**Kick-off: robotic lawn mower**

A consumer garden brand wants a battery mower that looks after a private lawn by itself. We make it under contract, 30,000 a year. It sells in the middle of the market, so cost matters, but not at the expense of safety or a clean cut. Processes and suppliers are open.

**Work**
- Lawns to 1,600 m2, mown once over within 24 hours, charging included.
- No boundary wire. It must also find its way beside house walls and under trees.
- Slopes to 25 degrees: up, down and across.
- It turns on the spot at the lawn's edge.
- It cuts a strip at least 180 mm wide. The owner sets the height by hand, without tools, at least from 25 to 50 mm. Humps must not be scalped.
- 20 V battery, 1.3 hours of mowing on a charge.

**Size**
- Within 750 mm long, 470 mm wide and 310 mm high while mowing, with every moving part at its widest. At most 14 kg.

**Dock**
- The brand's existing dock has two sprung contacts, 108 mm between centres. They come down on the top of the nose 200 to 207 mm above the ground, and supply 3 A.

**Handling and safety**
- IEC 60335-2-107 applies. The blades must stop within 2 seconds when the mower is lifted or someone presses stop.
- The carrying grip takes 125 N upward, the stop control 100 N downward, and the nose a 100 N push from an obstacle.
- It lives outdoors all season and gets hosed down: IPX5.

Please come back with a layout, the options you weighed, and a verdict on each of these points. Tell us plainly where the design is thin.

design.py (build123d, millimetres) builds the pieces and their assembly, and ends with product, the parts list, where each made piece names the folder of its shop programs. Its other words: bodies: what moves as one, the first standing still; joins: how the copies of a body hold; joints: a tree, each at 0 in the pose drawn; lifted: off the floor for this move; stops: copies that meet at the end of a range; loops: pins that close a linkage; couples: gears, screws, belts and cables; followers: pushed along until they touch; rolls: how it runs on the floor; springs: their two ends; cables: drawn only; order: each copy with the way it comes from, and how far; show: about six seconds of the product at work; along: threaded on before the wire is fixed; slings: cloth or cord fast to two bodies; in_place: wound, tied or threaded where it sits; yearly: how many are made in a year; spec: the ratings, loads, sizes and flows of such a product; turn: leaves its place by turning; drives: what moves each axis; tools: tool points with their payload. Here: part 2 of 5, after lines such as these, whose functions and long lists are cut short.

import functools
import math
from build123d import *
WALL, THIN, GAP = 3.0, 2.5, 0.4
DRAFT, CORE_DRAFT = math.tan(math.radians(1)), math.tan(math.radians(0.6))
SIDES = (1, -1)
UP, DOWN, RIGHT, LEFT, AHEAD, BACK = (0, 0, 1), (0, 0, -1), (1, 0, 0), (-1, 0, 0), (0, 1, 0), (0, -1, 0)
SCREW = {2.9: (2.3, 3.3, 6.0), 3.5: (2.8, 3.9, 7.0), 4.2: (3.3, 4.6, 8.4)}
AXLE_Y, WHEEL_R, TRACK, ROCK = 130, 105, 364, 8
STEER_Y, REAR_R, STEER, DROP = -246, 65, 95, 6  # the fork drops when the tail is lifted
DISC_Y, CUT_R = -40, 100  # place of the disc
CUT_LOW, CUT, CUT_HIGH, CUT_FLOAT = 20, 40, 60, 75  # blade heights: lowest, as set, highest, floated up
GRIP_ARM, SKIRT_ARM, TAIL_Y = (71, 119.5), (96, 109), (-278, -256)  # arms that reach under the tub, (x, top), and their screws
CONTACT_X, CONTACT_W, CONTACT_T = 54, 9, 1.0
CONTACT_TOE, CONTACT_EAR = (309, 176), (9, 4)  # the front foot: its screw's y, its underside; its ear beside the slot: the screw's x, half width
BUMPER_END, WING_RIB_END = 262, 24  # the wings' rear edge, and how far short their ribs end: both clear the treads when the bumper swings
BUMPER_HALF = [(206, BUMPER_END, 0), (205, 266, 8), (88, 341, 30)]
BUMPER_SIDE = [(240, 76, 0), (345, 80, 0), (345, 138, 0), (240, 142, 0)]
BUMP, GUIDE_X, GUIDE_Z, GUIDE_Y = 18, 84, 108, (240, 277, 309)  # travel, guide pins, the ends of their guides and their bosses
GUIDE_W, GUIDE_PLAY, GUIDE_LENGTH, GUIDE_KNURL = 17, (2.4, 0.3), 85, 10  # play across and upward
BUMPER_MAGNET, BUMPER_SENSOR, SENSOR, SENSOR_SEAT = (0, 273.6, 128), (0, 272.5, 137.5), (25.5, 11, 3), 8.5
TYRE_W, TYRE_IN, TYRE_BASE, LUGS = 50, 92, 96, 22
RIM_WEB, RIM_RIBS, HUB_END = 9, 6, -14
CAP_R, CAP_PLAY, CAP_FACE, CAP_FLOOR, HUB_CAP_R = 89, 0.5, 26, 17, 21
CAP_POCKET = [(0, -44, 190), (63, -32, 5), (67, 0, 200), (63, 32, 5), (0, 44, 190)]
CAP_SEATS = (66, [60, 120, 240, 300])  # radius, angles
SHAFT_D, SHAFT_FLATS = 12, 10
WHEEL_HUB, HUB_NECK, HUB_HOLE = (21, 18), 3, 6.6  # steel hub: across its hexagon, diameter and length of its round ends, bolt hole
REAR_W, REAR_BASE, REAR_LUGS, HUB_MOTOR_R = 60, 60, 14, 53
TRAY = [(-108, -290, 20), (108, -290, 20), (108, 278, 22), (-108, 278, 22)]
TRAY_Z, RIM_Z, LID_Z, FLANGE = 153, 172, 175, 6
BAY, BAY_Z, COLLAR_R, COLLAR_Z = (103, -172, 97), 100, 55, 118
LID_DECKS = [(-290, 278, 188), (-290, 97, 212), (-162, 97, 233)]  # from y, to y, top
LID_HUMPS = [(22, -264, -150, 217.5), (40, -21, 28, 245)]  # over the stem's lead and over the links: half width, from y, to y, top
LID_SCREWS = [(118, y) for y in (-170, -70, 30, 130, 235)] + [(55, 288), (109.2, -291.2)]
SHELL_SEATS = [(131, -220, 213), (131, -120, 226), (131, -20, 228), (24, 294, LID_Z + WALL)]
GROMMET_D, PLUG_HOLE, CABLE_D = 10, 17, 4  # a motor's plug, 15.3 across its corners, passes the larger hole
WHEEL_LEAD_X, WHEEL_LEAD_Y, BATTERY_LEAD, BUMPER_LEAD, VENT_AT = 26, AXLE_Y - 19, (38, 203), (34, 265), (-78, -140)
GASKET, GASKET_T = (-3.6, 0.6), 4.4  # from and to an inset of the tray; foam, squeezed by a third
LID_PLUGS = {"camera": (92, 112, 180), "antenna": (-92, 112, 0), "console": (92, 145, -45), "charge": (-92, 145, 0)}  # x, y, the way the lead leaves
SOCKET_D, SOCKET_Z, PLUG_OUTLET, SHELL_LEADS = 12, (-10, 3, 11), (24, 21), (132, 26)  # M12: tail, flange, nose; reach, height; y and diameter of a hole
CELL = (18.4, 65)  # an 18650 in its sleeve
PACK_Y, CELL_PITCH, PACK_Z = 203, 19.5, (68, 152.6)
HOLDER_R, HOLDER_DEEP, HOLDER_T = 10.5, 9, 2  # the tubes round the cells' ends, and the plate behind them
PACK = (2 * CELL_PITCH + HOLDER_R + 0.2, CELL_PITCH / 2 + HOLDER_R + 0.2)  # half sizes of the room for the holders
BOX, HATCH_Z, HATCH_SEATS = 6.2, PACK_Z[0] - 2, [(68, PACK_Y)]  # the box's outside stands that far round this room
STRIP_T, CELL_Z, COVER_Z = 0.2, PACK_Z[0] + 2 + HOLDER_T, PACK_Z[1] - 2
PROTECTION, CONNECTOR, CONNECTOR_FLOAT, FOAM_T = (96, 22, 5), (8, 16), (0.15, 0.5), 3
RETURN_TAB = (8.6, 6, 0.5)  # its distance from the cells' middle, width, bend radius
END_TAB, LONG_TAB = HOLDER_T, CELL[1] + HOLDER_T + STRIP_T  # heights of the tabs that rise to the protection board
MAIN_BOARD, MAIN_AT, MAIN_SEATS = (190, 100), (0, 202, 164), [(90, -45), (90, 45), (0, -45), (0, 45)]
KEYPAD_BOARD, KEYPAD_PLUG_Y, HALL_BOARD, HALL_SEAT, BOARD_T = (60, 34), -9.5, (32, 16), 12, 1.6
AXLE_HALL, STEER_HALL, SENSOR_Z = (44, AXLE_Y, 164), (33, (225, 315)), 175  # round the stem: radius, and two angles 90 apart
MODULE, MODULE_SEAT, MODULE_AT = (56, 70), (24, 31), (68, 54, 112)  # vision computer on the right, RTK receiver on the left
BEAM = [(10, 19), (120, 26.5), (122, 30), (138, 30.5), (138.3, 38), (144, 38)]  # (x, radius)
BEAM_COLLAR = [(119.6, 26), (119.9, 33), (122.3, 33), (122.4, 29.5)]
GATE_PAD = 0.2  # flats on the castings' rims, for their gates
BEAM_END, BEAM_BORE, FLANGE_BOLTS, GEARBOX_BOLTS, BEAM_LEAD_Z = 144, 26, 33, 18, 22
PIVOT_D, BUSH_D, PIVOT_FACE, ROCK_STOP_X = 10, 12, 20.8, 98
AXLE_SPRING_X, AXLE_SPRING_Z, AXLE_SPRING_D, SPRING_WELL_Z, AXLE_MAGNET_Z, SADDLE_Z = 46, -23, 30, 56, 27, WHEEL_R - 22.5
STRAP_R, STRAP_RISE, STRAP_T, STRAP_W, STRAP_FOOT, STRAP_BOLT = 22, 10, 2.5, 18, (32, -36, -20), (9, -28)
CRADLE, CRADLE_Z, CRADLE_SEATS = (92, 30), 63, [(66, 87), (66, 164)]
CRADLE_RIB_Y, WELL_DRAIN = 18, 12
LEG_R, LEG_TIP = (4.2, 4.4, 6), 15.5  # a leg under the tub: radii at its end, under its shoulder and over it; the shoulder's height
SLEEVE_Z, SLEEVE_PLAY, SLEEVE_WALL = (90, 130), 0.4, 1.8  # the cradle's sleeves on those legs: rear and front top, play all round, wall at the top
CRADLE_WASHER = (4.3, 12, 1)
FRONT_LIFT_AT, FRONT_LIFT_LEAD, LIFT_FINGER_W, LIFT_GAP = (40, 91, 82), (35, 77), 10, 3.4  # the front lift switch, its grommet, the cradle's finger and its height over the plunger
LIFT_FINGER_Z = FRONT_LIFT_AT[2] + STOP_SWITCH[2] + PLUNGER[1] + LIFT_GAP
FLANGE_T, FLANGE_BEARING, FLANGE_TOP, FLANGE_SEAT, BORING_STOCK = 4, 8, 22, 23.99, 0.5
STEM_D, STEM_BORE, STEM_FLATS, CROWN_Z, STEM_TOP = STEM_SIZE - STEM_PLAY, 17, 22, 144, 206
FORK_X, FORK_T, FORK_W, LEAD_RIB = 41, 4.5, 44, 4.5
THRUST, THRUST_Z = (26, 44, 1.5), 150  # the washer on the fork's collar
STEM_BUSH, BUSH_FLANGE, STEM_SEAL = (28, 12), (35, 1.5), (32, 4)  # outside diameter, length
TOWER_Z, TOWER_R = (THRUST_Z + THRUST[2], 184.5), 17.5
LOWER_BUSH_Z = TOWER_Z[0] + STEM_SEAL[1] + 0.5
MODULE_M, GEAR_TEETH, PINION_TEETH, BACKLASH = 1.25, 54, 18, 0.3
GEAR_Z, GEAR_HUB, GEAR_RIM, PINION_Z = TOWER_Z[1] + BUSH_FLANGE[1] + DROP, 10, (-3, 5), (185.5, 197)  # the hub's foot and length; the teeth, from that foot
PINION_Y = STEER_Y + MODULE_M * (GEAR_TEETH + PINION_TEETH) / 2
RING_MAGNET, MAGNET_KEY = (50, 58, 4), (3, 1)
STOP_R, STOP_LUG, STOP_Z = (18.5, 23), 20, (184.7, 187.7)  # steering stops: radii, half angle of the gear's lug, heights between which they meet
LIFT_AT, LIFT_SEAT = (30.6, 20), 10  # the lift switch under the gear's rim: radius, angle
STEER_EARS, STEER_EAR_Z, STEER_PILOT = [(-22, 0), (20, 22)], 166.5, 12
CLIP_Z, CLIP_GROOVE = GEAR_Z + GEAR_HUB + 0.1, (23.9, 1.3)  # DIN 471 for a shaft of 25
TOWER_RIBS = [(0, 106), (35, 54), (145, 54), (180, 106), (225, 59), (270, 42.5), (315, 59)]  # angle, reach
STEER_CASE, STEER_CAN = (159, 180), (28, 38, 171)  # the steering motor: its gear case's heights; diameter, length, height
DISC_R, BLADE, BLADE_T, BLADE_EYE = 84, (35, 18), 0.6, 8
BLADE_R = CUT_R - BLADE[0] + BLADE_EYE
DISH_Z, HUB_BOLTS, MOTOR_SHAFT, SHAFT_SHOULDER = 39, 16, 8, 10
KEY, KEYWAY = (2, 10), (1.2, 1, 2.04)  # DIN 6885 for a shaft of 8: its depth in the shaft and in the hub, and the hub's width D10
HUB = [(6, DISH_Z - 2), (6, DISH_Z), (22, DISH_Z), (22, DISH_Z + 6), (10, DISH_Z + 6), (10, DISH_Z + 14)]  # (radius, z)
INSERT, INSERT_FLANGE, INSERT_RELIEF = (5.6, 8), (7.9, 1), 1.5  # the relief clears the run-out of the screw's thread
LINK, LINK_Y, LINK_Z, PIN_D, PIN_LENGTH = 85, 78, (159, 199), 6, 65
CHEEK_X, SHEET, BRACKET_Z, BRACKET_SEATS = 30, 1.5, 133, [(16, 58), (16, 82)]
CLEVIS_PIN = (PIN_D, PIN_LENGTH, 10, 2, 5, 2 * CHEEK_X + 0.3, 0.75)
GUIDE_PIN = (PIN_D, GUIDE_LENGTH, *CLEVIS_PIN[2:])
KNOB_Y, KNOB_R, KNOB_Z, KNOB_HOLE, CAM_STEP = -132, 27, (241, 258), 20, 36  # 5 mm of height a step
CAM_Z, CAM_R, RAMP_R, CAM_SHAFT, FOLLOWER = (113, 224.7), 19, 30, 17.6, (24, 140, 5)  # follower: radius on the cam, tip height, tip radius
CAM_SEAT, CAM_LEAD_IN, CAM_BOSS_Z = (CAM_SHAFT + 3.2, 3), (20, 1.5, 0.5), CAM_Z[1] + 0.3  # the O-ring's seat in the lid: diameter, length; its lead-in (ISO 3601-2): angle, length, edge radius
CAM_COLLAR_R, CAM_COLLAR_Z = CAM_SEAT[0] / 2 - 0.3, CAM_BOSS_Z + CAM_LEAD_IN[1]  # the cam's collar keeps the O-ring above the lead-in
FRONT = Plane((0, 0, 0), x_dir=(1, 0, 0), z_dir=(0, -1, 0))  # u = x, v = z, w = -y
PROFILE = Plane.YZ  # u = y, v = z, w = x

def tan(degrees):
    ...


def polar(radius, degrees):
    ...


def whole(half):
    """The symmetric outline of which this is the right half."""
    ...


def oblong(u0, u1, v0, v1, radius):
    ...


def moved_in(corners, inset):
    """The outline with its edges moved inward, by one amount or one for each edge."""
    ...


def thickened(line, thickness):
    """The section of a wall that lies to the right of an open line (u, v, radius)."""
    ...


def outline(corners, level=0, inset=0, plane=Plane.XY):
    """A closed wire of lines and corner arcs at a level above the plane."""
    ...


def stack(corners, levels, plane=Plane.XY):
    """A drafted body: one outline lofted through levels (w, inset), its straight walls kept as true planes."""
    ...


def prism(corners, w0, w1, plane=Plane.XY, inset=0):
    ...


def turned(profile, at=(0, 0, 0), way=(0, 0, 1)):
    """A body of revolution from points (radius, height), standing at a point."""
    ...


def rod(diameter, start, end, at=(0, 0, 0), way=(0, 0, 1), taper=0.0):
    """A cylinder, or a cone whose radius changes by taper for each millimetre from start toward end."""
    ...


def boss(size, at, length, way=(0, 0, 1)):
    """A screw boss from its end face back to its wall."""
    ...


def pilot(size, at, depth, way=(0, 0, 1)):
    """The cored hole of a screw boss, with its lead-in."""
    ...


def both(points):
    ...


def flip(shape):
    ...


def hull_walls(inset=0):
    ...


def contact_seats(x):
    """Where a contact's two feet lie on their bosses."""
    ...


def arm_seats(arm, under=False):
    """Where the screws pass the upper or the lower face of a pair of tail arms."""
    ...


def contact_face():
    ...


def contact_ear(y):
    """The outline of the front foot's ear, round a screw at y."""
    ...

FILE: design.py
def make_charging_contact():
    with BuildPart() as contact:
        add(prism(thickened(contact_face(), CONTACT_T), -CONTACT_W / 2, CONTACT_W / 2, PROFILE))
        add(prism(contact_ear(CONTACT_TOE[0]), CONTACT_TOE[1], CONTACT_TOE[1] + CONTACT_T))
        add([rod(SCREW[2.9][1], -3, 3, seat) for seat in contact_seats(0)], mode=Mode.SUBTRACT)
    return contact.part


def bumper_body(inset=0):
    plan = whole([(BUMPER_HALF[0][0] + 2, 220, 0), *BUMPER_HALF[1:]])
    side = moved_in(BUMPER_SIDE, [inset, 0, inset, -10 if inset else BUMPER_HALF[0][1] - BUMPER_SIDE[0][0]])
    return prism(plan, 40, 160, inset=inset) & prism(side, -220, 220, PROFILE)


def bumper_clearances():
    """The upper flange ends under the nose's hem, and slides in below it; the lower one is deep, and stiffens the bumper."""
    return [hull_walls() & prism(oblong(-220, 220, 200, 350, 0), 125, 150), prism(whole([(170, 200, 0), (169, 250, 0), (77, 312, 20)]), 50, 125)]


def make_bumper():
    seat, core = GUIDE_Y[0] + GUIDE_LENGTH - GUIDE_Y[2], BUMPER_HALF[2][1] - WALL - GUIDE_Y[2]  # depths: the guide pins are pressed home to the first
    bosses, face, stop = both([(GUIDE_X, GUIDE_Y[2], GUIDE_Z)]), BUMPER_HALF[2][1] - THIN, GUIDE_Y[1] + BUMP
    with BuildPart() as bumper:
        add(bumper_body())
        fillet(ShapeList(e for e in bumper.edges() if e.bounding_box().size.Z < 5 and e.bounding_box().max.Y > BUMPER_HALF[0][1] + 1), 4)
        add([bumper_body(THIN), *bumper_clearances()], mode=Mode.SUBTRACT)
        # webs; the fin over each spring ends the travel on the guide
        webs = [stack(oblong(x - 1, x + 1, 70, top, 0), [(-345, -0.2), (-313, 0.15)], FRONT) for x, top in (*both([(GUIDE_X, GUIDE_Z)]), (0, BUMPER_MAGNET[2]))]
        webs.append(stack(oblong(-GUIDE_X, GUIDE_X, GUIDE_Z - 1, GUIDE_Z + 1, 0), [(-345, -0.2), (-313, 0.15)], FRONT))
        webs += [stack(oblong(x - 0.9, x + 0.9, z + 5.8, z + 22, 0), [(-345, -0.5), (-stop, 0)], FRONT) for x, _, z in bosses]
        end, corner = (Vector(x, y, GUIDE_Z) for x, y, _ in BUMPER_HALF[1:])
        wing = Plane(corner, x_dir=end - corner, z_dir=(end - corner).cross(Vector(DOWN)))
        rib = stack(oblong(0, (end - corner).length - WING_RIB_END, -1, 1, 0), [(-20, 0.2), (0, -0.1)], wing)
        add([solid & bumper_body(THIN / 2) for solid in (*webs, rib, flip(rib), *(rod(11.4, 0, 40, at, AHEAD, CORE_DRAFT) for at in bosses))])
        add([turned([(0, -1), (3.5, -1), (3.5, 0), (3.2, 0.6), (3.1, seat - GUIDE_KNURL - 1), (2.95, seat - GUIDE_KNURL), (2.95, seat), (2.6, seat), (2.45, core), (0, core)], at, AHEAD)
             for at in bosses], mode=Mode.SUBTRACT)
        add(rod(9.4, 0, face + 0.5 - BUMPER_MAGNET[1], BUMPER_MAGNET, AHEAD, CORE_DRAFT))
        add(turned([(0, -1), (3.07, -1), (3.03, 3), (2.75, 3), (2.1, face - BUMPER_MAGNET[1]), (0, face - BUMPER_MAGNET[1])], BUMPER_MAGNET, AHEAD), mode=Mode.SUBTRACT)
    return bumper.part


def lug(sections):
    """A tread block through sections (z, root radius, tip radius, root width, tip width)."""
    return Solid.make_loft([Wire.make_polygon([(r0, -w0 / 2, z), (r1, -w1 / 2, z), (r1, w1 / 2, z), (r0, w0 / 2, z)]) for z, r0, r1, w0, w1 in sections], ruled=True)


def make_front_tyre():
    half, root, tip = TYRE_W / 2, TYRE_IN + 1.5, WHEEL_R - 0.05
    with BuildPart() as tyre:
        add(turned([(TYRE_IN - 0.4, -half), (TYRE_BASE - 0.5, -half), (TYRE_BASE, 0), (TYRE_BASE - 0.5, half), (TYRE_IN - 0.4, half), (TYRE_IN, 0)]))
        for side in SIDES:
            block = lug([(0, root, tip, 10.5, 6), (side * (half - 4), root, tip - 0.4, 9.7, 5.3), (side * half, root, tip - 4, 9.5, 6.2)])
            with PolarLocations(0, LUGS, start_angle=90 / LUGS * (1 + side)):
                add(block)
    return tyre.part


def hub_hexagon():
    return [(*polar(WHEEL_HUB[0] / math.sqrt(3), 60 * k), 1) for k in range(6)]


def hub_body():
    """The outside of the wheel's hub: a hexagon between two round ends."""
    back = RIM_WEB + WALL
    return prism(hub_hexagon(), HUB_END + HUB_NECK, back - HUB_NECK).fuse(rod(WHEEL_HUB[1], HUB_END, back))


def hub_socket(start=HUB_END):
    return flatted(SHAFT_D + 0.06, SHAFT_FLATS + 0.06, start, RIM_WEB - 1)


def make_wheel_hub():
    """The wheel is moulded round it. The shaft's flats drive it, and the bolt clamps its floor on the shaft's end."""
    with BuildPart() as hub:
        add(hub_body())
        add([hub_socket(), rod(HUB_HOLE, 0, RIM_WEB + WALL), rod(SHAFT_D + 1.2, HUB_END, HUB_END + 1.6, taper=-1)], mode=Mode.SUBTRACT)
    return hub.part


def make_front_wheel():
    half, back = TYRE_W / 2, RIM_WEB + WALL
    with BuildPart() as wheel:
        add(turned([(TYRE_IN - 2.8, -half), (TYRE_IN - 0.4, -half), (TYRE_IN, 0), (TYRE_IN - 0.4, half), (CAP_R + 0.4, half), (CAP_R, back),
                    (0, back), (0, HUB_END), (14.2, HUB_END), (14.6, RIM_WEB), (TYRE_IN - 3.5, RIM_WEB)]))
        rib = Solid.make_loft([Wire.make_polygon([(13, -t, z0), (TYRE_IN - 2, -t, z1), (TYRE_IN - 2, t, z1), (13, t, z0)])
                               for t, z0, z1 in ((1.25, RIM_WEB + 1, RIM_WEB + 1), (0.85, HUB_END + 4, HUB_END - 4))], ruled=True)
        with PolarLocations(0, RIM_RIBS, start_angle=30):
            add(rib)
        add(hub_body(), mode=Mode.SUBTRACT)
        with Locations(*((*polar(CAP_SEATS[0], a), back) for a in CAP_SEATS[1])):
            Hole(SCREW[3.5][1] / 2)
    return wheel.part


def flatted(diameter, across, z0, z1, taper=0.0):
    """A round with two flats, which widens by taper for each millimetre from z0 toward z1."""
    return rod(diameter, z0, z1, taper=taper) & stack(oblong(-across / 2, across / 2, -diameter, diameter, 0), [(z0, 0), (z1, -taper * abs(z1 - z0))])


def cap_body(inset=0):
    """All that lies behind the wheel cap's face: a low dome in a raised ring, with a barrel-shaped pocket."""
    pocket = stack(whole(CAP_POCKET), [(CAP_FLOOR - inset, 8 - inset / 2), (CAP_FACE + 3 - inset, -3 - inset / 2)])
    r = CAP_R - CAP_PLAY - inset
    ring = [(r, 16), (r - 0.2, CAP_FACE - inset / 2), (r - 1.7 + inset / 2, CAP_FACE + 2 - inset), (CAP_R - 4.5, CAP_FACE + 2 - inset)] if inset < 2 else [(r, 16), (r - 0.2, CAP_FACE - 1 - inset)]
    return turned([(0, 5), (r, 5), *ring, (CAP_R - 6.5, CAP_FACE - 1 - inset), (0, CAP_FACE + 1.5 - inset)]) - pocket


def make_wheel_cap():
    seats = [(*polar(CAP_SEATS[0], a), RIM_WEB + WALL) for a in CAP_SEATS[1]]
    with BuildPart() as cap:
        add(cap_body())
        add([cap_body(2.2), rod(200, 0, 17) - rod(170, -1, 18)], mode=Mode.SUBTRACT)
        add([boss(3.5, seat, 12.5) for seat in seats])
        add([pilot(3.5, seat, 11.2) for seat in seats], mode=Mode.SUBTRACT)
        add(rod(2 * HUB_CAP_R - 6, 0, 30), mode=Mode.SUBTRACT)
    return cap.part


def make_hub_cap():
    r, back = HUB_CAP_R - 3, CAP_FLOOR - 2.2
    with BuildPart() as cap:
        with BuildSketch(Plane.XZ):
            Polygon((0, CAP_FACE - 0.5), (0, CAP_FACE - 2.7), (r - 2, CAP_FACE - 3.5), (r - 1.6, back - 2.2), (r - 0.4, back - 2.2), (r + 0.7, back - 1), (r + 0.7, back - 0.7),
                    (r - 0.05, back), (r - 0.05, CAP_FLOOR), (HUB_CAP_R, CAP_FLOOR), (HUB_CAP_R - 0.2, CAP_FLOOR + 1.5), (r + 0.8, CAP_FLOOR + 3), (r, CAP_FACE - 1.5), align=None)
        revolve(axis=Axis.Z)
    return cap.part


def make_rear_tyre():
    half, root, tip = REAR_W / 2, HUB_MOTOR_R + 2, REAR_R - 0.1
    with BuildPart() as tyre:
        add(turned([(HUB_MOTOR_R, -half + 3), (REAR_BASE - 2, -half + 3), (REAR_BASE - 0.4, -half + 8), (REAR_BASE, 0), (REAR_BASE - 0.4, half - 8), (REAR_BASE - 2, half - 3), (HUB_MOTOR_R, half - 3)]))
        with PolarLocations(0, REAR_LUGS):
            add([lug([(side * 14, root, tip - 0.3, 20, 8.5), (side * (half - 4), root, tip - 0.8, 19, 8), (side * half, root, REAR_BASE - 3, 16, 14)]) for side in SIDES])
        with PolarLocations(0, REAR_LUGS, start_angle=180 / REAR_LUGS):
            add(lug([(-13, root, tip - 3, 15, 7), (-10, root, tip - 0.2, 17.6, 6.6), (0, root, tip, 18, 7), (10, root, tip - 0.2, 17.6, 6.6), (13, root, tip - 3, 15, 7)]))
    return tyre.part


# ---------------------------------------------------------------- chassis

def tray_ring(outer, inner, z0, z1):
    """A low rib round the tub's rim, between two insets."""
    return stack(TRAY, [(z0, outer), (z1, outer + 0.1)]) - stack(TRAY, [(z0, inner), (z1, inner - 0.1)])


@functools.cache
def tub_body(inset=0):
    """The tub's outside, or the room in it: a shallow tray over axle and rear wheel, and a deep bay for the cutter."""
    x, y0, y1 = BAY
    with BuildPart() as body:
        add(stack(TRAY, [(TRAY_Z + inset, inset + 0.6), (RIM_Z + bool(inset), inset)]))
        add(stack(oblong(-x, x, y0, y1, 16), [(BAY_Z + inset, inset + 2), (TRAY_Z + WALL + 1, inset)]))
        add(turned([(0, 90), (COLLAR_R - WALL + 0.6 + inset, 90), (COLLAR_R - WALL + inset, COLLAR_Z + (0 if inset else 1)), (0, COLLAR_Z + (0 if inset else 1))], (0, DISC_Y, 0)), mode=Mode.SUBTRACT)
        seat, top, r = CAM_Z[0] - WALL + inset, CAM_Z[0] + 8 + inset, CAM_R - 2 * WALL - 0.3 + inset
        add(turned([(0, 90), (r + 4, 90), (r + 3.4, seat), (r, seat), (r - 0.15, top), (0, top)], (0, KNOB_Y, 0)), mode=Mode.SUBTRACT)
    return body.part


def round_stem(radius, degrees):
    """The place of a sensor under the steering gear, its -y outward."""
    return Pos(0, STEER_Y, SENSOR_Z) * Rot(0, 0, degrees + 90) * Pos(0, -radius, 0)


HALL_PLACES, LIFT_PLACE = [*(round_stem(STEER_HALL[0], angle) for angle in STEER_HALL[1]), Pos(*AXLE_HALL)], round_stem(*LIFT_AT)


def pair(place, pitch):
    return [tuple((place * Pos(side * pitch, 0, 0)).position) for side in SIDES]


def sensor_seats():
    return [seat for place in HALL_PLACES for seat in pair(place, HALL_SEAT)] + pair(LIFT_PLACE, LIFT_SEAT)


def front_lift_seats(rise=0):
    return pair(Pos(*FRONT_LIFT_AT) * Pos(0, 0, rise), LIFT_SEAT)


def main_seats():
    return [(MAIN_AT[0] + x, MAIN_AT[1] + y, MAIN_AT[2]) for x, y in dict.fromkeys(both(MAIN_SEATS))]


def module_seats():
    return both([(MODULE_AT[0] + a * MODULE_SEAT[0], MODULE_AT[1] + b * MODULE_SEAT[1], MODULE_AT[2]) for a in SIDES for b in SIDES])


def steering_seats():
    return [(x, PINION_Y + y, STEER_EAR_Z) for x, y in STEER_EARS]


def hanging_seats():
    """Bosses under the tub for the cradle, the battery hatch and the tail, with the floor that each hangs from."""
    on_tray = [(x, y, HATCH_Z) for x, y in both(HATCH_SEATS)] + arm_seats(GRIP_ARM) + arm_seats(SKIRT_ARM)
    return [((x, y, CRADLE_Z), BAY_Z if y < AXLE_Y else TRAY_Z) for x, y in both(CRADLE_SEATS)] + [(seat, TRAY_Z) for seat in on_tray]


def wheel_leads():
    return both([(WHEEL_LEAD_X, WHEEL_LEAD_Y, TRAY_Z + WALL)])


def beam_radius(x):
    (x0, r0), (x1, r1) = BEAM[:2]
    return r0 + (r1 - r0) * (abs(x) - x0) / (x1 - x0)


def rock_stop_z():
    """Underside of the rubber stop that the beam's top meets at the end of its rock."""
    (x0, r0), (x1, r1) = BEAM[:2]
    slope = math.degrees(math.atan2(r1 - r0, x1 - x0))
    return round(WHEEL_R + beam_radius(0) * math.cos(math.radians(slope)) / math.cos(math.radians(slope + ROCK)) + (ROCK_STOP_X + 5) * tan(slope + ROCK), 2)


def guide_bores():
    """Slots for the bumper's pins, wide enough for it to swing when one corner is struck."""
    width, high = (PIN_D + play for play in GUIDE_PLAY)
    return [prism(oblong(x - width / 2, x + width / 2, GUIDE_Z - high / 2, GUIDE_Z + high / 2, high / 2 - 0.05), -GUIDE_Y[1] - 2, 2 - GUIDE_Y[0], FRONT) for x in (GUIDE_X, -GUIDE_X)]


def bumper_guide(x):
    """A hollow leg under the floor, whose two end walls guide a bumper pin."""
    plan, foot = oblong(x - GUIDE_W / 2, x + GUIDE_W / 2, *GUIDE_Y[:2], 1), GUIDE_Z - 8
    return stack(plan, [(z, (GUIDE_Z - z) * CORE_DRAFT) for z in (foot, TRAY_Z + 1)]) - stack(plan, [(z, THIN + (z - GUIDE_Z) * CORE_DRAFT) for z in (foot, TRAY_Z + 1)])


def tower_rib(angle, reach):
    """A rib on the floor that braces the steering tower."""
    top = reach if angle >= 180 or not angle else 22
    sections = [outline(oblong(TOWER_R - 0.5, r, -t, t, 0), z) for z, t, r in ((TRAY_Z + WALL - 1, 1.15, reach), (RIM_Z - 4, 0.95, top))]
    return Solid.make_loft(sections, ruled=True).rotate(Axis.Z, angle).translate((0, STEER_Y, 0))


def sector(radii, angles, z0, z1):
    """A piece of a ring between two angles at z1, which widens by its draft toward z0."""
    (r0, r1), (a0, a1), grow = radii, angles, abs(z1 - z0) * CORE_DRAFT
    ring = turned([(r0, z1), (r1, z1), (r1 + grow, z0), (r0 - grow, z0)])
    return ring & stack([(0, 0, 0), (*polar(2 * r1, a0), 0), (*polar(2 * r1, a1), 0)], [(z1, 0), (z0, -grow)])

def steering_tower():
    """The tower with its thrust face below, and the two blocks that end the steering's turn."""
    (foot, top), floor, free = TOWER_Z, TRAY_Z + WALL, STEER + STOP_LUG - 90
    tube = turned([(0, foot), (THRUST[1] / 2, foot), (THRUST[1] / 2 + 0.1, TRAY_Z + 1), (TOWER_R + 2, floor), (TOWER_R + 0.3, floor + 3), (TOWER_R, top), (0, top)])
    block = stack(oblong(TOWER_R - 1, STOP_R[1], 0, 5, 0), [(floor - 1, (floor - 1 - STOP_Z[0]) * CORE_DRAFT), (STOP_Z[1], 0.03)]) - rod(BUSH_FLANGE[0] + 0.6, top, top + 9, taper=DRAFT)
    block = block.rotate(Axis.Z, free)
    return [solid.translate((0, STEER_Y, 0)) for solid in (tube, block, flip(block))]


def stem_bore():
    """The tower's bore as moulded: seats from below for seal and lower bush, and one from above."""
    (foot, top), seal, (seat, length) = TOWER_Z, STEM_SEAL[0] / 2, (STEM_BUSH[0] / 2 - 0.04, STEM_BUSH[1])
    lower, upper = LOWER_BUSH_Z + length, top + BUSH_FLANGE[1] - length - 0.5
    return turned([(0, foot), (seal + 0.5, foot), (seal, foot + 0.5), (seal - 0.04, LOWER_BUSH_Z), (seat + 0.4, LOWER_BUSH_Z), (seat + 0.03, LOWER_BUSH_Z + 0.6), (seat - 0.03, lower), (seat - 0.9, lower),
                   (seat - 0.8, upper), (seat - 0.03, upper), (seat + 0.03, top - 0.6), (seat + 0.4, top), (0, top)], (0, STEER_Y, 0))


def tail_webs():
    """Webs under the floor tie the tail's towers to each other and to the tub's walls."""
    web = lambda plan, z: stack(plan, [(z, 0), (TRAY_Z + 1, (z - TRAY_Z - 1) * CORE_DRAFT)])
    webs = [web(oblong(x - 0.9, x + 0.9, end, TAIL_Y[1], 0), top + 2) for (x, top), end in ((GRIP_ARM, TRAY[0][1] + 1.5), (SKIRT_ARM, TAIL_Y[0]))]
    webs += [web(oblong(GRIP_ARM[0], end, y - 0.9, y + 0.9, 0), GRIP_ARM[1] + 12) for y, end in zip(TAIL_Y, (SKIRT_ARM[0], TRAY[1][0] - 1.5))]
    return webs + [flip(solid) for solid in webs]


def standing_bosses():
    """The bosses on the tub's two floors: screw, top, height."""
    on_tray = [(2.9, seat) for seat in main_seats() + sensor_seats()] + [(3.5, seat) for seat in steering_seats()]
    in_bay = [(2.9, seat) for seat in module_seats() + ring_seats()] + [(3.5, (x, y, BRACKET_Z)) for x, y in both(BRACKET_SEATS)]
    return [(size, seat, seat[2] - floor - WALL) for bosses, floor in ((on_tray, TRAY_Z), (in_bay, BAY_Z)) for size, seat in bosses]


def tub_pilots():
    """The holes that are cored from above."""
    return ([pilot(size, seat, max(length, 3 * size), DOWN) for size, seat, length in standing_bosses()] + [pilot(4.2, (x, y, LID_Z), 15, DOWN) for x, y in both(LID_SCREWS)]
            + [rod(7.4, 18, top - seat[2] + WALL + 1, seat, taper=DRAFT) for seat, top in hanging_seats()])


def rock_stop_holes():
    return [rod(6.1, rock_stop_z() + 4, TRAY_Z + WALL + 1.6, at, taper=-CORE_DRAFT) for at in both([(ROCK_STOP_X, AXLE_Y, 0)])]


def tower(seat, top):
    """A screw boss on a hollow leg."""
    length, (end, neck, shoulder) = top - seat[2] + 1, LEG_R
    return turned([(0, 0), (end, 0), (neck, LEG_TIP), (shoulder, LEG_TIP), (shoulder + (length - LEG_TIP) * DRAFT, length), (0, length)], seat)


def make_chassis_tub():
    floor, bay_floor, box = TRAY_Z + WALL, BAY_Z + WALL, [(x, y + PACK_Y, r) for x, y, r in pack_plan()]
    stops, (u, v), (a, b) = both([(ROCK_STOP_X, AXLE_Y, 0)]), BATTERY_LEAD, (size / 2 + play for size, play in zip(CONNECTOR, CONNECTOR_FLOAT))
    bumper_seats = pair(Pos(*BUMPER_SENSOR), SENSOR_SEAT)
    with BuildPart() as tub:
        add(tub_body())
        add(stack(TRAY, [(RIM_Z - WALL, 0.1 - FLANGE), (RIM_Z, -FLANGE)]))
        add(tub_body(WALL), mode=Mode.SUBTRACT)
        # gasket groove and the ears for the lid's screws
        add([tray_ring(-FLANGE, 1.8 - FLANGE, RIM_Z, LID_Z), tray_ring(1.2, WALL - 0.05, RIM_Z, LID_Z)])
        add([turned([(0, RIM_Z - 13), (4, RIM_Z - 13), (4.2, RIM_Z - WALL), (5.4, RIM_Z - WALL), (5.5, RIM_Z), (5.4, LID_Z), (0, LID_Z)], (x, y, 0)) for x, y in both(LID_SCREWS)])
        # a rib across the floor over the axle's stops
        add(stack(oblong(1.5 - TRAY[1][0], TRAY[1][0] - 1.5, AXLE_Y - 1.2, AXLE_Y + 1.2, 0), [(floor - 1, 0), (AXLE_HALL[2] - 1.5, 0.15)]))
        # under the floor: battery box, bumper guides, pads for the axle's stops, bosses
        add(stack(box, [(PACK_Z[0], -BOX), (TRAY_Z + 1, -BOX - 0.8)]) - stack(box, [(PACK_Z[0], 2.2 - BOX), (TRAY_Z + 1, 3 - BOX)]))
        add([bumper_guide(side * GUIDE_X) for side in SIDES] + tail_webs())
        add([turned([(0, rock_stop_z() + 5), (5.5, rock_stop_z() + 5), (5.6, floor), (5.5, floor + 4), (0, floor + 4)], at) for at in stops])
        add([boss(2.9, seat, BAY_Z + 1 - seat[2]) - pilot(2.9, seat, 15) for seat in front_lift_seats(BOARD_T)])
        add([tower(seat, top) for seat, top in hanging_seats()] + [boss(2.9, seat, TRAY_Z + 1 - seat[2]) for seat in bumper_seats])
        # on the floor: steering tower, the ring that centres the steering motor, and bosses
        add([*steering_tower(), *(tower_rib(*rib) for rib in TOWER_RIBS)])
        r, rim = STEER_PILOT / 2 + 0.05, STEER_CASE[0] - 0.2
        add(turned([(r, floor - 1), (r + 2.4, floor - 1), (r + 2.3, rim), (r + 0.4, rim), (r, rim - 0.4)], (0, PINION_Y, 0)))
        add([boss(size, seat, length + 1, DOWN) for size, seat, length in standing_bosses()])
        add(tub_pilots() + [pilot(2.9, seat, 15) for seat in bumper_seats] + [pilot(4.2, seat, LEG_TIP) for seat, _ in hanging_seats()], mode=Mode.SUBTRACT)
        add([stem_bore(), prism(oblong(u - a, u + a, v - b, v + b, 0.5), TRAY_Z - 1, floor + 1)], mode=Mode.SUBTRACT)
        add([rod(GROMMET_D, -5, 1, at) for at in ((*BUMPER_LEAD, floor), (*VENT_AT, bay_floor), (*FRONT_LIFT_LEAD, bay_floor))] + [rod(PLUG_HOLE, -5, 1, at) for at in wheel_leads()] + guide_bores(), mode=Mode.SUBTRACT)
        add(rock_stop_holes(), mode=Mode.SUBTRACT)
    return tub.part


def make_gasket():
    with BuildPart() as gasket:
        add(prism(TRAY, 0, GASKET_T, inset=GASKET[0]))
        add(prism(TRAY, 0, GASKET_T, inset=GASKET[1]), mode=Mode.SUBTRACT)
    return gasket.part


@functools.cache
def lid_body(inset=0):
    """The chassis lid's outside, or the room in it: three flat decks, two humps, and hollow towers that carry the shell."""
    x = TRAY[1][0]
    with BuildPart() as body:
        for k, (y0, y1, top) in enumerate(LID_DECKS):
            z0 = LID_Z - 1 if inset else LID_Z + 1
            add(stack(oblong(-x, x, y0, y1, 22), [(z, inset + 0.5 + 1.5 * k + (z - LID_Z) * tan(3)) for z in (z0, top - inset)]))
        add([stack(oblong(-half, half, y0, y1, 8), [(z, inset + (z - top + 18) * tan(3)) for z in (top - 18, top - inset)]) for half, y0, y1, top in LID_HUMPS])
        add([rod(15.4 - 2 * inset, z - inset * 1.2, LID_Z - 1 if inset else LID_Z + 1, (px, y, 0), taper=DRAFT) for px, y, z in both(SHELL_SEATS) if z > LID_Z + WALL])
    return body.part


def lid_webs():
    """A web ties each tower to the lid's wall, and two ribs brace each front tab."""
    front, low, high = TRAY[2][1], LID_DECKS[0][2] - 1, LID_DECKS[1][2] - 2
    webs = [stack(oblong(*sorted((x, math.copysign(TRAY[1][0] - 7, x))), y - 1.3, y + 1.3, 0), [(LID_Z + 1, 0), (high, 0.4)]) for x, y, _ in both(SHELL_SEATS[:3])]
    return webs + [Solid.make_loft([outline(oblong(x + u - t, x + u + t, front - 3, reach, 0), z) for z, t, reach in ((LID_Z + 1, 1.1, y + 5), (low, 0.9, y - 4))], ruled=True)
                   for x, y, _ in both(SHELL_SEATS[3:]) for u in (-6.5, 6.5)]


def ear_root(x, y):
    """The point of the flange's edge that is nearest to one of the lid's screws."""
    (_, y0, r), (x1, _, _), (_, y1, _) = TRAY[:3]
    inner = Vector(max(r - x1, min(x, x1 - r)), max(y0 + r, min(y, y1 - r)))
    return inner + (Vector(x, y) - inner).normalized() * (r + FLANGE)


def cam_bore(top):
    """The height cam's bearing in the lid, and under it the seat of its O-ring, which enters by a rounded lead-in."""
    angle, length, radius = CAM_LEAD_IN
    bore, seat, floor = (CAM_SHAFT + 0.5) / 2, CAM_SEAT[0] / 2, CAM_COLLAR_Z + CAM_SEAT[1]
    mouth = seat + length * tan(angle)
    section = [(0, CAM_Z[1], 0), (mouth + 1, CAM_Z[1], 0), (mouth + 1, CAM_BOSS_Z, 0), (mouth, CAM_BOSS_Z, radius), (seat, CAM_COLLAR_Z, radius),
               (seat, floor, 0), (bore, floor, 0), (bore, top, 0), (0, top, 0)]
    return Solid.revolve(Face(outline(section, plane=FRONT)), 360, Axis.Z).translate((0, KNOB_Y, 0))


def make_chassis_lid():
    top = LID_DECKS[-1][2]
    tabs = [oblong(*sorted((x - math.copysign(24, x), x + math.copysign(10, x))), y - 11, y + 11, 9) if abs(x) > 100 else oblong(x - 9, x + 9, y - 18, y + 8, 7) for x, y, _ in both(SHELL_SEATS)]
    with BuildPart() as lid:
        add(prism(TRAY, LID_Z, LID_Z + WALL, inset=-FLANGE))
        add([prism(tab, LID_Z, LID_Z + WALL) for tab in tabs] + [rod(d, LID_Z, LID_Z + WALL, at) for x, y in both(LID_SCREWS) for d, at in ((11, (x, y, 0)), (17, ear_root(x, y)))])
        add([lid_body(), *lid_webs()])
        add(lid_body(THIN), mode=Mode.SUBTRACT)
        add(rod(CAM_SHAFT + 8, CAM_BOSS_Z, top - 1, (0, KNOB_Y, 0), taper=DRAFT))  # bearing of the height cam, with the seat of its O-ring
        add(cam_bore(top + 1), mode=Mode.SUBTRACT)
        add([rod(SCREW[4.2][1], -5, 1, at) for at in both(SHELL_SEATS) + both([(x, y, LID_Z + WALL) for x, y in LID_SCREWS])]
            + [rod(SOCKET_D + 0.2, -4, 1, (x, y, LID_DECKS[0][2])) for x, y, _ in LID_PLUGS.values()], mode=Mode.SUBTRACT)
    return lid.part


# ---------------------------------------------------------------- battery

def pack_plan():
    """Round at its left end and square at its right, so that the battery goes into its box one way only."""
    x, y = PACK
    return [(-x, -y, HOLDER_R + 0.2), (x, -y, 3), (x, y, 3), (-x, y, HOLDER_R + 0.2)]


def make_battery_case():
    lean = (COVER_Z - PACK_Z[0]) * CORE_DRAFT
    with BuildPart() as case:
        add(stack(pack_plan(), [(PACK_Z[0], -2), (COVER_Z, -2 - lean)]))
        add(stack(pack_plan(), [(PACK_Z[0] + 2, 0), (COVER_Z, -lean)]), mode=Mode.SUBTRACT)
    return case.part


def make_battery_cover():
    """Its spigot bears on the upper holder, and a collar locates the socket."""
    lean, cell_top = (COVER_Z - PACK_Z[0]) * CORE_DRAFT, CELL_Z + CELL[1]
    x, (a, b) = BATTERY_LEAD[0], (size / 2 for size in CONNECTOR)
    socket = oblong(x - a, x + a, -b, b, 1)
    with BuildPart() as cover:
        add(prism(pack_plan(), COVER_Z, PACK_Z[1], inset=-2 - lean))
        add(stack(pack_plan(), [(cell_top, 0.3 - lean), (COVER_Z, 0.1 - lean)]) - stack(pack_plan(), [(cell_top, 1.7 - lean), (COVER_Z, 1.9 - lean)]))
        add(prism(socket, COVER_Z - 2.5, COVER_Z, inset=-4.2))
        add([prism(socket, COVER_Z, PACK_Z[1], inset=-2.6), prism(socket, COVER_Z - 3, COVER_Z, inset=-0.15)], mode=Mode.SUBTRACT)
    return cover.part


CELL_PLACES = [(CELL_PITCH * column, CELL_PITCH * row / 2, column % 2) for column in range(-2, 3) for row in SIDES]  # x, y, upside down
LOWER_STRIPS = [(-1.5, 2), (0.5, 2), (2, 1)]  # middle in pitches, columns; the upper strips are their mirror image


def make_cell_holder():
    """A tube round each cell's end, on a plate with a window for each strip; z = 0 is the cells' end."""
    with BuildPart() as holder:
        add(prism(oblong(-PACK[0], PACK[0], -PACK[1], PACK[1], HOLDER_R + 0.2), -HOLDER_T, 0, inset=1.05))
        add([prism(strip_outline(columns), -HOLDER_T, 0, inset=-0.3).translate((middle * CELL_PITCH, 0, 0)) for middle, columns in LOWER_STRIPS], mode=Mode.SUBTRACT)
        with Locations(*both([(PACK[0], 0)])):
            Box(14, RETURN_TAB[1] + 0.6, 2 * HOLDER_T, mode=Mode.SUBTRACT)  # for the tabs
        with Locations(*((-middle * CELL_PITCH, 0) for middle, _ in LOWER_STRIPS[:2])):
            Hole(1.25, HOLDER_T)  # for the balancing leads
        with Locations(*(place[:2] for place in CELL_PLACES)):
            add(rod(2 * HOLDER_R, 0, HOLDER_DEEP, taper=-DRAFT))
            add(rod(CELL[0] + 0.1, 0, HOLDER_DEEP, taper=CORE_DRAFT), mode=Mode.SUBTRACT)
    return holder.part


def strip_outline(columns):
    return oblong(-(columns - 1) * CELL_PITCH / 2 - 5, (columns - 1) * CELL_PITCH / 2 + 5, -CELL_PITCH / 2 - 5, CELL_PITCH / 2 + 5, 2)


def make_cell_strip():
    with BuildPart() as strip:
        add(prism(strip_outline(2), 0, STRIP_T))
    return strip.part


def make_end_strip(tab=END_TAB):
    """The strip on the first or the last two cells, with a tab that rises to the protection board."""
    x, width, radius = RETURN_TAB
    with BuildPart() as strip:
        add(prism(strip_outline(1), 0, STRIP_T))
        add(prism(thickened([(0, STRIP_T, 0), (x, STRIP_T, radius), (x, tab, 0)], STRIP_T), -width / 2, width / 2, FRONT))
    return strip.part


def make_return_strip():
    return make_end_strip(LONG_TAB)


def hatch_plan(inset=0):
    return moved_in(oblong(-HATCH_SEATS[0][0] - 7, HATCH_SEATS[0][0] + 7, PACK_Y - PACK[1] - BOX - 1, PACK_Y + PACK[1] + BOX + 1, 8), inset)


def make_battery_hatch():
    with BuildPart() as hatch:
        add(prism(hatch_plan(), HATCH_Z - WALL, HATCH_Z))
        rib = Solid.make_loft([outline(oblong(-reach, reach, -t, t, 0), HATCH_Z - WALL - deep) for deep, t, reach in ((0, 1.1, HATCH_SEATS[0][0] + 4), (8, 0.9, PACK[0]))], ruled=True)
        with Locations((0, PACK_Y)):
            with GridLocations(0, 14, 1, 4):
                add(rib)
        with Locations(*((x, y, HATCH_Z) for x, y in both(HATCH_SEATS))):
            Hole(SCREW[4.2][1] / 2)
    return hatch.part


def foam_outlines():
    """A frame that seals on the rim of the battery's box and cushions the edge of the battery."""
    return moved_in(pack_plan(), -BOX - 1), moved_in(pack_plan(), 1)


def make_hatch_foam():
    with BuildPart() as foam:
        for corners, mode in zip(foam_outlines(), (Mode.ADD, Mode.SUBTRACT)):
            add(prism(corners, 0, FOAM_T), mode=mode)
    return foam.part


# ---------------------------------------------------------------- front axle

def beam_bore(grow=0):
    """The room for the right gearmotor, up to the middle web and the pivot's tube."""
    profile = [(0, 1.5), (BEAM[0][1] - 3.4 + grow, 1.5), (BEAM[1][1] - WALL + grow, BEAM[1][0] + 1), (BEAM_BORE - 0.6 + grow, BEAM[2][0] + 3), (BEAM_BORE + grow, BEAM_END)]
    return turned([*profile, (0, BEAM_END)], way=(1, 0, 0)) - rod(BUSH_D + 6, -30, 30, way=(0, 1, 0))


def pivot_core(side, end=PIVOT_FACE):
    return rod(BUSH_D - 1.6, 0, end, way=(0, side, 0), taper=tan(1.5))


def flange_bolts():
    return [polar(FLANGE_BOLTS, 45 + 90 * k) for k in range(4)]


def spring_seat(x):
    """A ring under the beam, with the spigot that centres an axle spring."""
    outer, r = AXLE_SPRING_D / 2 + 0.3, AXLE_SPRING_D / 2 - SPRINGS["axle"][0] - 0.3
    return turned([(r - 2, -3), (r - 0.3, -3), (r, 0), (outer, 0), (outer + 0.5, 10), (r - 2.7, 10)], (x, 0, AXLE_SPRING_Z))


def make_axle_beam(as_cast=False):
    magnet = (AXLE_HALL[0], 0, 0)
    with BuildPart() as beam:
        add(turned([(0, -BEAM_END), *((r, -x) for x, r in reversed(BEAM)), *((r, x) for x, r in BEAM), (0, BEAM_END)], way=(1, 0, 0)))
        add([turned([(r, x) for x, r in BEAM_COLLAR], way=(side, 0, 0)) for side in SIDES])
        add([rod(BUSH_D + 6, -PIVOT_FACE, PIVOT_FACE, way=(0, 1, 0)), rod(13.4, AXLE_MAGNET_Z + 4, 19, magnet, taper=tan(3))])
        add([spring_seat(side * AXLE_SPRING_X) for side in SIDES])
        add([rod(PLUG_HOLE + 4, BEAM_LEAD_Z, 14, (x, 0, 0), taper=tan(3)) for x in (WHEEL_LEAD_X, -WHEEL_LEAD_X)])
        add([beam_bore(), flip(beam_bore()), prism(oblong(-150, 150, BEAM[-1][1] - GATE_PAD, 50, 0), -10, 10)], mode=Mode.SUBTRACT)
        add([rod(PLUG_HOLE + 0.5, BEAM_LEAD_Z, 10, (x, 0, 0), taper=-tan(2)) for x in (WHEEL_LEAD_X, -WHEEL_LEAD_X)] + [rod(10.1, AXLE_MAGNET_Z, AXLE_MAGNET_Z + 5, magnet, taper=tan(3))], mode=Mode.SUBTRACT)
        if as_cast:
            add([pivot_core(side) for side in SIDES], mode=Mode.SUBTRACT)
        else:
            add(rod(BUSH_D, -30, 30, way=(0, 1, 0)), mode=Mode.SUBTRACT)
            add([rod(4, BEAM[3][0] - 1, BEAM_END + 1, (0, y, z), (side, 0, 0)) for side in SIDES for y, z in flange_bolts()], mode=Mode.SUBTRACT)
    return beam.part


def make_axle_flange(as_cast=False):
    outer, seat = BEAM[-1][1], FLANGE_SEAT / 2
    bore = [(seat - BORING_STOCK + 0.2, FLANGE_TOP), (seat - BORING_STOCK - 0.2, FLANGE_BEARING)] if as_cast else [(seat + 0.5, FLANGE_TOP), (seat, FLANGE_TOP - 0.5), (seat, FLANGE_BEARING)]
    with BuildPart() as flange:
        with BuildSketch(Plane.XZ):
            Polygon((11, 0), (23.4, 0), (23.6, -3), (BEAM_BORE - 0.8, -3), (BEAM_BORE - 0.35, -2.4), (BEAM_BORE - 0.3, 0), (26.3, 0), (26.35, 1.15), (28.35, 1.15), (28.4, 0),
                    (outer, 0), (outer - 0.1, FLANGE_T), (14.9, FLANGE_T), (14.6, FLANGE_TOP), *bore, (11.1, FLANGE_BEARING), align=None)
        revolve(axis=Axis.Z)
        rib = Solid.make_loft([outline(oblong(14, reach, -t, t, 0), z) for z, t, reach in ((FLANGE_T - 0.5, 1.2, outer - 2), (FLANGE_TOP - 3, 0.9, 15.5))], ruled=True)
        with PolarLocations(0, 4, start_angle=22.5):
            add(rib)
        with Locations((0, 0, FLANGE_T)):
            with PolarLocations(GEARBOX_BOLTS, 4):
                Hole(1.7, FLANGE_T)
            with Locations(*flange_bolts()):
                Hole(2.25, FLANGE_T)
        add(prism(oblong(outer - GATE_PAD, 50, -10, 10, 0), -1, FLANGE_T + 1), mode=Mode.SUBTRACT)
    return flange.part


def pin_profile(sizes, grooved=True):
    """A headed pin, its shank along -z, as (radius, z)."""
    d, length, head, high, groove, at, width = sizes
    notch = [(d / 2, -at - width), (groove / 2, -at - width), (groove / 2, -at), (d / 2, -at)] if grooved else []
    return [(0, -length), (d / 2 - 0.5, -length), (d / 2, 0.8 - length), *notch, (d / 2, 0), (head / 2, 0), (head / 2, high - 0.4), (head / 2 - 0.4, high), (0, high)]


def make_pin(sizes=CLEVIS_PIN, grooved=True):
    with BuildPart() as pin:
        with BuildSketch(Plane.XZ):
            Polygon(*pin_profile(sizes, grooved), align=None)
        revolve(axis=Axis.Z)
    return pin.part


def make_guide_pin():
    """The bumper's pin; its end is knurled to hold in the plastic."""
    return make_pin(GUIDE_PIN, grooved=False)


def strap_foot():
    """The right edge of the strap's widened end, (x, z)."""
    width, bottom, top = STRAP_FOOT
    return [(width / 2, bottom, 3), (width / 2, top, 3), (STRAP_W / 2, top + 4, 3)]


def make_pivot_strap():
    with BuildPart() as strap:
        with BuildSketch(PROFILE):
            for radius, mode in ((STRAP_R + STRAP_T, Mode.ADD), (STRAP_R, Mode.SUBTRACT)):
                with Locations((0, STRAP_RISE - 50)):
                    SlotCenterToCenter(100, 2 * radius, rotation=90, mode=mode)
        extrude(amount=STRAP_FOOT[0], both=True)
        add(prism(whole([*strap_foot(), (STRAP_W / 2, 40, 0)]), -40, 40, FRONT), mode=Mode.INTERSECT)
        add([rod(PIVOT_D + 0.1, -40, 40, way=(0, 1, 0))] + [rod(4.5, -40, 40, (x, 0, z), (0, 1, 0)) for x, z in both([STRAP_BOLT])], mode=Mode.SUBTRACT)
    return strap.part


def saddle_bores():
    return [rod(4.5, -STRAP_R - 1, STRAP_R + 1, (x, AXLE_Y, WHEEL_R + z), (0, 1, 0)) for x, z in both([STRAP_BOLT])]


def spring_wells(grow=0):
    return [rod(AXLE_SPRING_D + 2 * (GAP + grow), SPRING_WELL_Z - grow, CRADLE_Z, at, taper=tan(4)) for at in both([(AXLE_SPRING_X, AXLE_Y, 0)])]


def sleeve_places():
    """Each sleeve's seat, its length above that, and the radius of its bore at the top."""
    return [((x, y, CRADLE_Z), top - CRADLE_Z, LEG_R[2] + SLEEVE_PLAY + (top - CRADLE_Z - LEG_TIP) * DRAFT) for (x, y), top in zip(both(CRADLE_SEATS), 2 * SLEEVE_Z)]


def sleeves():
    return [rod(2 * (r + SLEEVE_WALL), length, -WALL, seat, taper=CORE_DRAFT) for seat, length, r in sleeve_places()]


def sleeve_bores():
    """The neck of each slides between its leg's shoulder and the washer on the leg's end."""
    end, neck, shoulder = (r + SLEEVE_PLAY for r in LEG_R)
    return [turned([(0, 0), (end, 0), (neck, LEG_TIP - 0.3), (neck + 0.3, LEG_TIP), (shoulder, LEG_TIP), (r, length - 0.5), (r + 0.5, length), (0, length)], seat) for seat, length, r in sleeve_places()]


def washer_rooms():
    return [rod(CRADLE_WASHER[1] + 2 * (SLEEVE_PLAY + 0.2), DROP, -WALL - 1, seat, taper=DRAFT) for seat, _, _ in sleeve_places()]


def finger_post():
    """The post on the cradle's rear wall whose top is left as the finger over the front lift switch."""
    (x, y, _), foot, top = FRONT_LIFT_AT, CRADLE_Z - WALL, LIFT_FINGER_Z + THIN
    plan = oblong(x - LIFT_FINGER_W / 2, x + LIFT_FINGER_W / 2, y - 4, AXLE_Y - CRADLE[1] + 3.4, 0)
    return stack(plan, [(foot, [(foot - top) * slope for slope in (tan(3), tan(3), CORE_DRAFT, tan(3))]), (top, 0)])


def make_axle_cradle():
    """It carries the pivot and both springs, and slides on four legs of the tub, so that the axle drops by its weight when the nose is lifted."""
    x, y = CRADLE
    saddle = oblong(-14.4, 14.4, AXLE_Y - STRAP_R, AXLE_Y + STRAP_R, 2)
    with BuildPart() as cradle:
        add(prism(oblong(-x, x, AXLE_Y - y, AXLE_Y + y, 6), CRADLE_Z - WALL, CRADLE_Z))
        add([prism(oblong(px - 11, px + 11, CRADLE_SEATS[0][1] - 7, CRADLE_SEATS[1][1] + 7, 7), CRADLE_Z - WALL, CRADLE_Z) for px, _ in both(CRADLE_SEATS[:1])])
        add(stack(saddle, [(CRADLE_Z, -0.04), (SADDLE_Z, 0.14)]))
        # cored so that a web stands on each side of both bolts
        pockets = [(0, 4), *both([(STRAP_BOLT[0], 2.6)])]
        add([stack(oblong(px - half, px + half, AXLE_Y - STRAP_R + WALL, AXLE_Y + STRAP_R - WALL, 1), [(CRADLE_Z, 0.2), (SADDLE_Z + 1, 0)]) for px, half in pockets], mode=Mode.SUBTRACT)
        # side walls, low in the middle where the strap is bolted
        side_view = whole([(x - 6, CRADLE_Z, 0), (x - 7, 78, 3), (26, 78, 3), (17, CRADLE_Z + 8, 3)])
        add([stack(oblong(-x, x, py - 1.5, py + 1.5, 0), [(CRADLE_Z, 0), (90, 0.4)]) & prism(side_view, -200, 0, FRONT) for py in (AXLE_Y - y + 2, AXLE_Y + y - 2)])
        # two ribs carry the springs' push from their wells to the saddle
        rib_view = whole([(x - 8, CRADLE_Z, 0), (x - 9, CRADLE_Z + 4, 0), (14, SADDLE_Z - 2, 0)])
        ribs = [stack(oblong(-x, x, py - 1.3, py + 1.3, 0), [(CRADLE_Z, 0), (90, 0.4)]) & prism(rib_view, -200, 0, FRONT) for py in (AXLE_Y - CRADLE_RIB_Y, AXLE_Y + CRADLE_RIB_Y)]
        add([rib - prism(saddle, 0, 90, inset=1) for rib in ribs])
        # the long front sleeves take the wheels' torque, and a cross rib braces each
        (seat_x, rear), (_, front) = CRADLE_SEATS
        cross_view = [(rear, CRADLE_Z, 0), (front, CRADLE_Z, 0), (front, CRADLE_Z + 25, 0), (AXLE_Y + 8, CRADLE_Z + 7, 0), (rear, CRADLE_Z + 7, 0)]
        cross = stack(oblong(seat_x - 1.3, seat_x + 1.3, rear, front, 0), [(CRADLE_Z, 0), (90, 0.4)]) & prism(cross_view, 0, x, PROFILE)
        add([*sleeves(), cross, flip(cross), *spring_wells(THIN)])
        under_finger = [(0, CRADLE_Z - WALL, 0), (AXLE_Y - y - 0.2, CRADLE_Z - WALL, 0), (AXLE_Y - y - 0.6, LIFT_FINGER_Z, 1.5), (0, LIFT_FINGER_Z, 0)]
        add(finger_post() - prism(under_finger, 0, x, PROFILE))
        add(saddle_bores() + spring_wells() + sleeve_bores() + washer_rooms(), mode=Mode.SUBTRACT)
        with Locations(*both([(AXLE_SPRING_X, AXLE_Y, SPRING_WELL_Z)])):
            Hole(WELL_DRAIN / 2, THIN)
    return cradle.part


# ---------------------------------------------------------------- steering

def fork_section(inset=0):
    """The fork's outer outline seen from behind, or the one round the wheel."""
    x, top = FORK_X + FORK_T - inset, CROWN_Z + FORK_T - inset
    foot = [(x + 0.3, 40, 0), (x - 0.08, REAR_R + 11, 0)] if inset else [(x, REAR_R - 12, 0), (x, REAR_R + 11, 0)]
    return whole([*foot, (x - 1.8, top, 14 - inset)])


def axle_slots():
    return prism(whole([(4.6, 40, 0), (4.1, REAR_R + 5, 2)]), -60, 60, PROFILE)


def lead_ribs():
    """Two ribs inside the right leg and under the crown; the hub motor's lead lies between them."""
    foot, gap = REAR_R + 14, CABLE_D / 2 + 0.1
    rib = stack(oblong(STEM_BORE / 2 + 3, 60, gap, gap + 4.2, 0), [(foot, (CROWN_Z - foot) * tan(1.2)), (CROWN_Z + 1, 0)])
    rib = (rib & prism(fork_section(FORK_T / 2), -30, 30, FRONT)) - prism(fork_section(FORK_T + LEAD_RIB), -30, 30, FRONT)
    return [rib, rib.mirror(Plane.XZ)]


def make_fork(as_cast=False):
    side_view = whole([(FORK_W / 2, 40, 0), (FORK_W / 2, REAR_R - 9, 0), (FORK_W / 2 - 2.2, 160, 0)])
    r, collar, (groove, width) = STEM_D / 2, THRUST[1] / 2, CLIP_GROOVE
    if as_cast:
        stem = [(collar - 0.16, THRUST_Z + 0.4), (r + 1.3, THRUST_Z + 0.4), (r + 0.3, STEM_TOP)]
    else:
        stem = [(collar - 0.15, THRUST_Z), (r, THRUST_Z), (r, CLIP_Z), (groove / 2, CLIP_Z), (groove / 2, CLIP_Z + width), (r, CLIP_Z + width), (r, STEM_TOP - 0.8), (r - 0.8, STEM_TOP)]
    with BuildPart() as fork:
        add(prism(fork_section(), -30, 30, FRONT))
        add(prism(fork_section(FORK_T), -30, 30, FRONT), mode=Mode.SUBTRACT)
        add(prism(side_view, -60, 60, PROFILE), mode=Mode.INTERSECT)
        add([turned([(0, CROWN_Z), (collar, CROWN_Z), *stem, (0, STEM_TOP)]), *lead_ribs()])
        add(rod(STEM_BORE, STEM_TOP + 1, CROWN_Z - 1, taper=tan(1.2)), mode=Mode.SUBTRACT)
        add([prism([(side * STEM_FLATS / 2, GEAR_Z), (side * 20, GEAR_Z), (side * 20, STEM_TOP + 2), (side * (STEM_FLATS / 2 - 0.25), STEM_TOP + 2)][::side], -20, 20, FRONT) for side in SIDES], mode=Mode.SUBTRACT)
        add(axle_slots(), mode=Mode.SUBTRACT)
    return fork.part


def gear_outline(teeth):
    """Involute teeth of 20 degrees, the first on +x."""
    pitch = MODULE_M * teeth / 2
    base, tip, root = pitch * math.cos(math.radians(20)), pitch + MODULE_M, pitch - 1.25 * MODULE_M
    involute = lambda r: math.degrees(math.tan(a := math.acos(min(base / r, 1))) - a)
    half = lambda r: math.degrees((math.pi * MODULE_M / 2 - BACKLASH / 2) / 2 / pitch) + involute(pitch) - involute(r)
    start = max(base, root)
    edges = []
    for k in range(teeth):
        at = 360 * k / teeth
        flanks = [[polar(r, at + side * half(r)) for r in (start, (start + tip) / 2, tip)] for side in (-1, 1)]
        edges += [Edge.make_three_point_arc(*flanks[0]), Edge.make_line(flanks[0][2], flanks[1][2]), Edge.make_three_point_arc(*flanks[1][::-1])]
        gap = [flanks[1][0], polar(root, at + half(start)), polar(root, at + 360 / teeth - half(start)), polar(start, at + 360 / teeth - half(start))]
        edges += [Edge.make_line(a, b) for a, b in zip(gap, gap[1:]) if math.dist(a, b) > 1e-6]
    return Face(Wire(edges))


def round_gear(solid):
    return [solid.rotate(Axis.Z, 90 + 120 * k) for k in range(3)]

def hook_windows():
    """The mould reaches the catches of the magnet's hooks through the web."""
    r = RING_MAGNET[0] / 2
    return round_gear(stack(oblong(r - 0.25, r + 1.6, -2.6, 2.6, 0), [(GEAR_RIM[0], 0), (GEAR_RIM[1] + 1, -0.1)]))


def make_steering_gear():
    """A cup, open below; z = 0 is its hub's foot, which lands on the upper bush when the fork drops."""
    (foot, top), (bore, outside, thick), hub = GEAR_RIM, RING_MAGNET, STEM_D / 2 + 3.5
    r, web = bore / 2, top - WALL
    hook = [(r - 1.5, web + 0.5), (r - 1.35, foot - 1.2), (r - 0.4, foot - 1.2), (r + 0.2, foot - 0.3), (r + 0.2, foot), (r - 0.25, foot), (r - 0.25, web + 0.5)]
    with BuildPart() as gear:
        extrude(gear_outline(GEAR_TEETH).translate((0, 0, foot)), top - foot, dir=UP)
        add(turned([(0, foot), (outside / 2 + 0.1, foot), (outside / 2 + 0.03, foot + thick), (outside / 2 - 1, foot + thick), (outside / 2 - 1, web), (0, web)]), mode=Mode.SUBTRACT)
        add(turned([(0, 0), (hub - 0.1, 0), (hub, web), (hub, top), (hub - 0.1, GEAR_HUB), (0, GEAR_HUB)]))
        add(sector(STOP_R, (270 - STOP_LUG, 270 + STOP_LUG), web, STOP_Z[0] - GEAR_Z))
        add(stack(oblong(outside / 2 - MAGNET_KEY[1] + 0.15, outside / 2 + 1, 0.1 - MAGNET_KEY[0] / 2, MAGNET_KEY[0] / 2 - 0.1, 0), [(foot, 0.05), (foot + thick, 0)]))
        add(round_gear(prism(hook, -2, 2, FRONT)))
        add([flatted(STEM_D + 0.05, STEM_FLATS - 0.28, GEAR_HUB + 1, -1, CORE_DRAFT * 1.5), *hook_windows()], mode=Mode.SUBTRACT)
    return gear.part


def d_shaft(diameter, flat, z0, z1):
    """A round with one flat, that deep, toward +x."""
    return rod(diameter, z0, z1) & prism(oblong(-diameter, diameter / 2 - flat, -diameter, diameter, 0), z0, z1)


def make_steering_pinion():
    with BuildPart() as pinion:
        extrude(gear_outline(PINION_TEETH).rotate(Axis.Z, 180 / PINION_TEETH), PINION_Z[1] - PINION_Z[0], dir=UP)
        add(d_shaft(6.06, 0.5, -1, 20), mode=Mode.SUBTRACT)
    return pinion.part


# ---------------------------------------------------------------- cutter, about the disc's axis

def disc_line():
    return [(0, DISH_Z), (24, DISH_Z), (41, CUT + 4), (DISC_R - 3, CUT + 4)]


def make_blade_disc():
    under_side = CUT + 1
    with BuildPart() as disc:
        with BuildSketch(Plane.XZ):
            Polygon((6.05, DISH_Z), *disc_line()[1:], (DISC_R - 2.7, CUT + 9), (DISC_R - 0.3, CUT + 9), (DISC_R, under_side), (42, under_side), (24, DISH_Z - 4), (6.15, DISH_Z - 4), align=None)
        revolve(axis=Axis.Z)
        with PolarLocations(0, 6):
            add(stack(oblong(40, DISC_R - 2, -1, 1, 0), [(CUT + 2, 0), (CUT + 8, 0.15)]))
        with PolarLocations(BLADE_R, 3):
            add(rod(11, CUT + 9, CUT + 2, taper=DRAFT))
            add([rod(INSERT[0], CUT, CUT + 10), rod(INSERT_FLANGE[0] + 0.1, CUT, under_side + INSERT_FLANGE[1])], mode=Mode.SUBTRACT)
        with Locations(Plane.XY.offset(DISH_Z - 4).reverse()):
            with PolarLocations(HUB_BOLTS, 3):
                CounterSinkHole(2.25, 4.55, 5, 90)
    return disc.part


def make_blade_hub():
    with BuildPart() as hub:
        add(turned([(0, HUB[0][1]), *HUB, (0, HUB[-1][1])]))
        add(rod(MOTOR_SHAFT, 0, 60), mode=Mode.SUBTRACT)
        chamfer(hub.edges().filter_by(GeomType.CIRCLE).filter_by(lambda e: e.center().Z in (HUB[0][1], HUB[-1][1]) and e.radius > MOTOR_SHAFT / 2), 0.5)
        with Locations((0, 0, HUB[3][1])):
            with PolarLocations(HUB_BOLTS, 3):
                Hole(2, HUB[3][1] - DISH_Z)
        add(prism(oblong(0, MOTOR_SHAFT / 2 + KEYWAY[1], -KEYWAY[2] / 2, KEYWAY[2] / 2, 0), 0, 60), mode=Mode.SUBTRACT)
    return hub.part
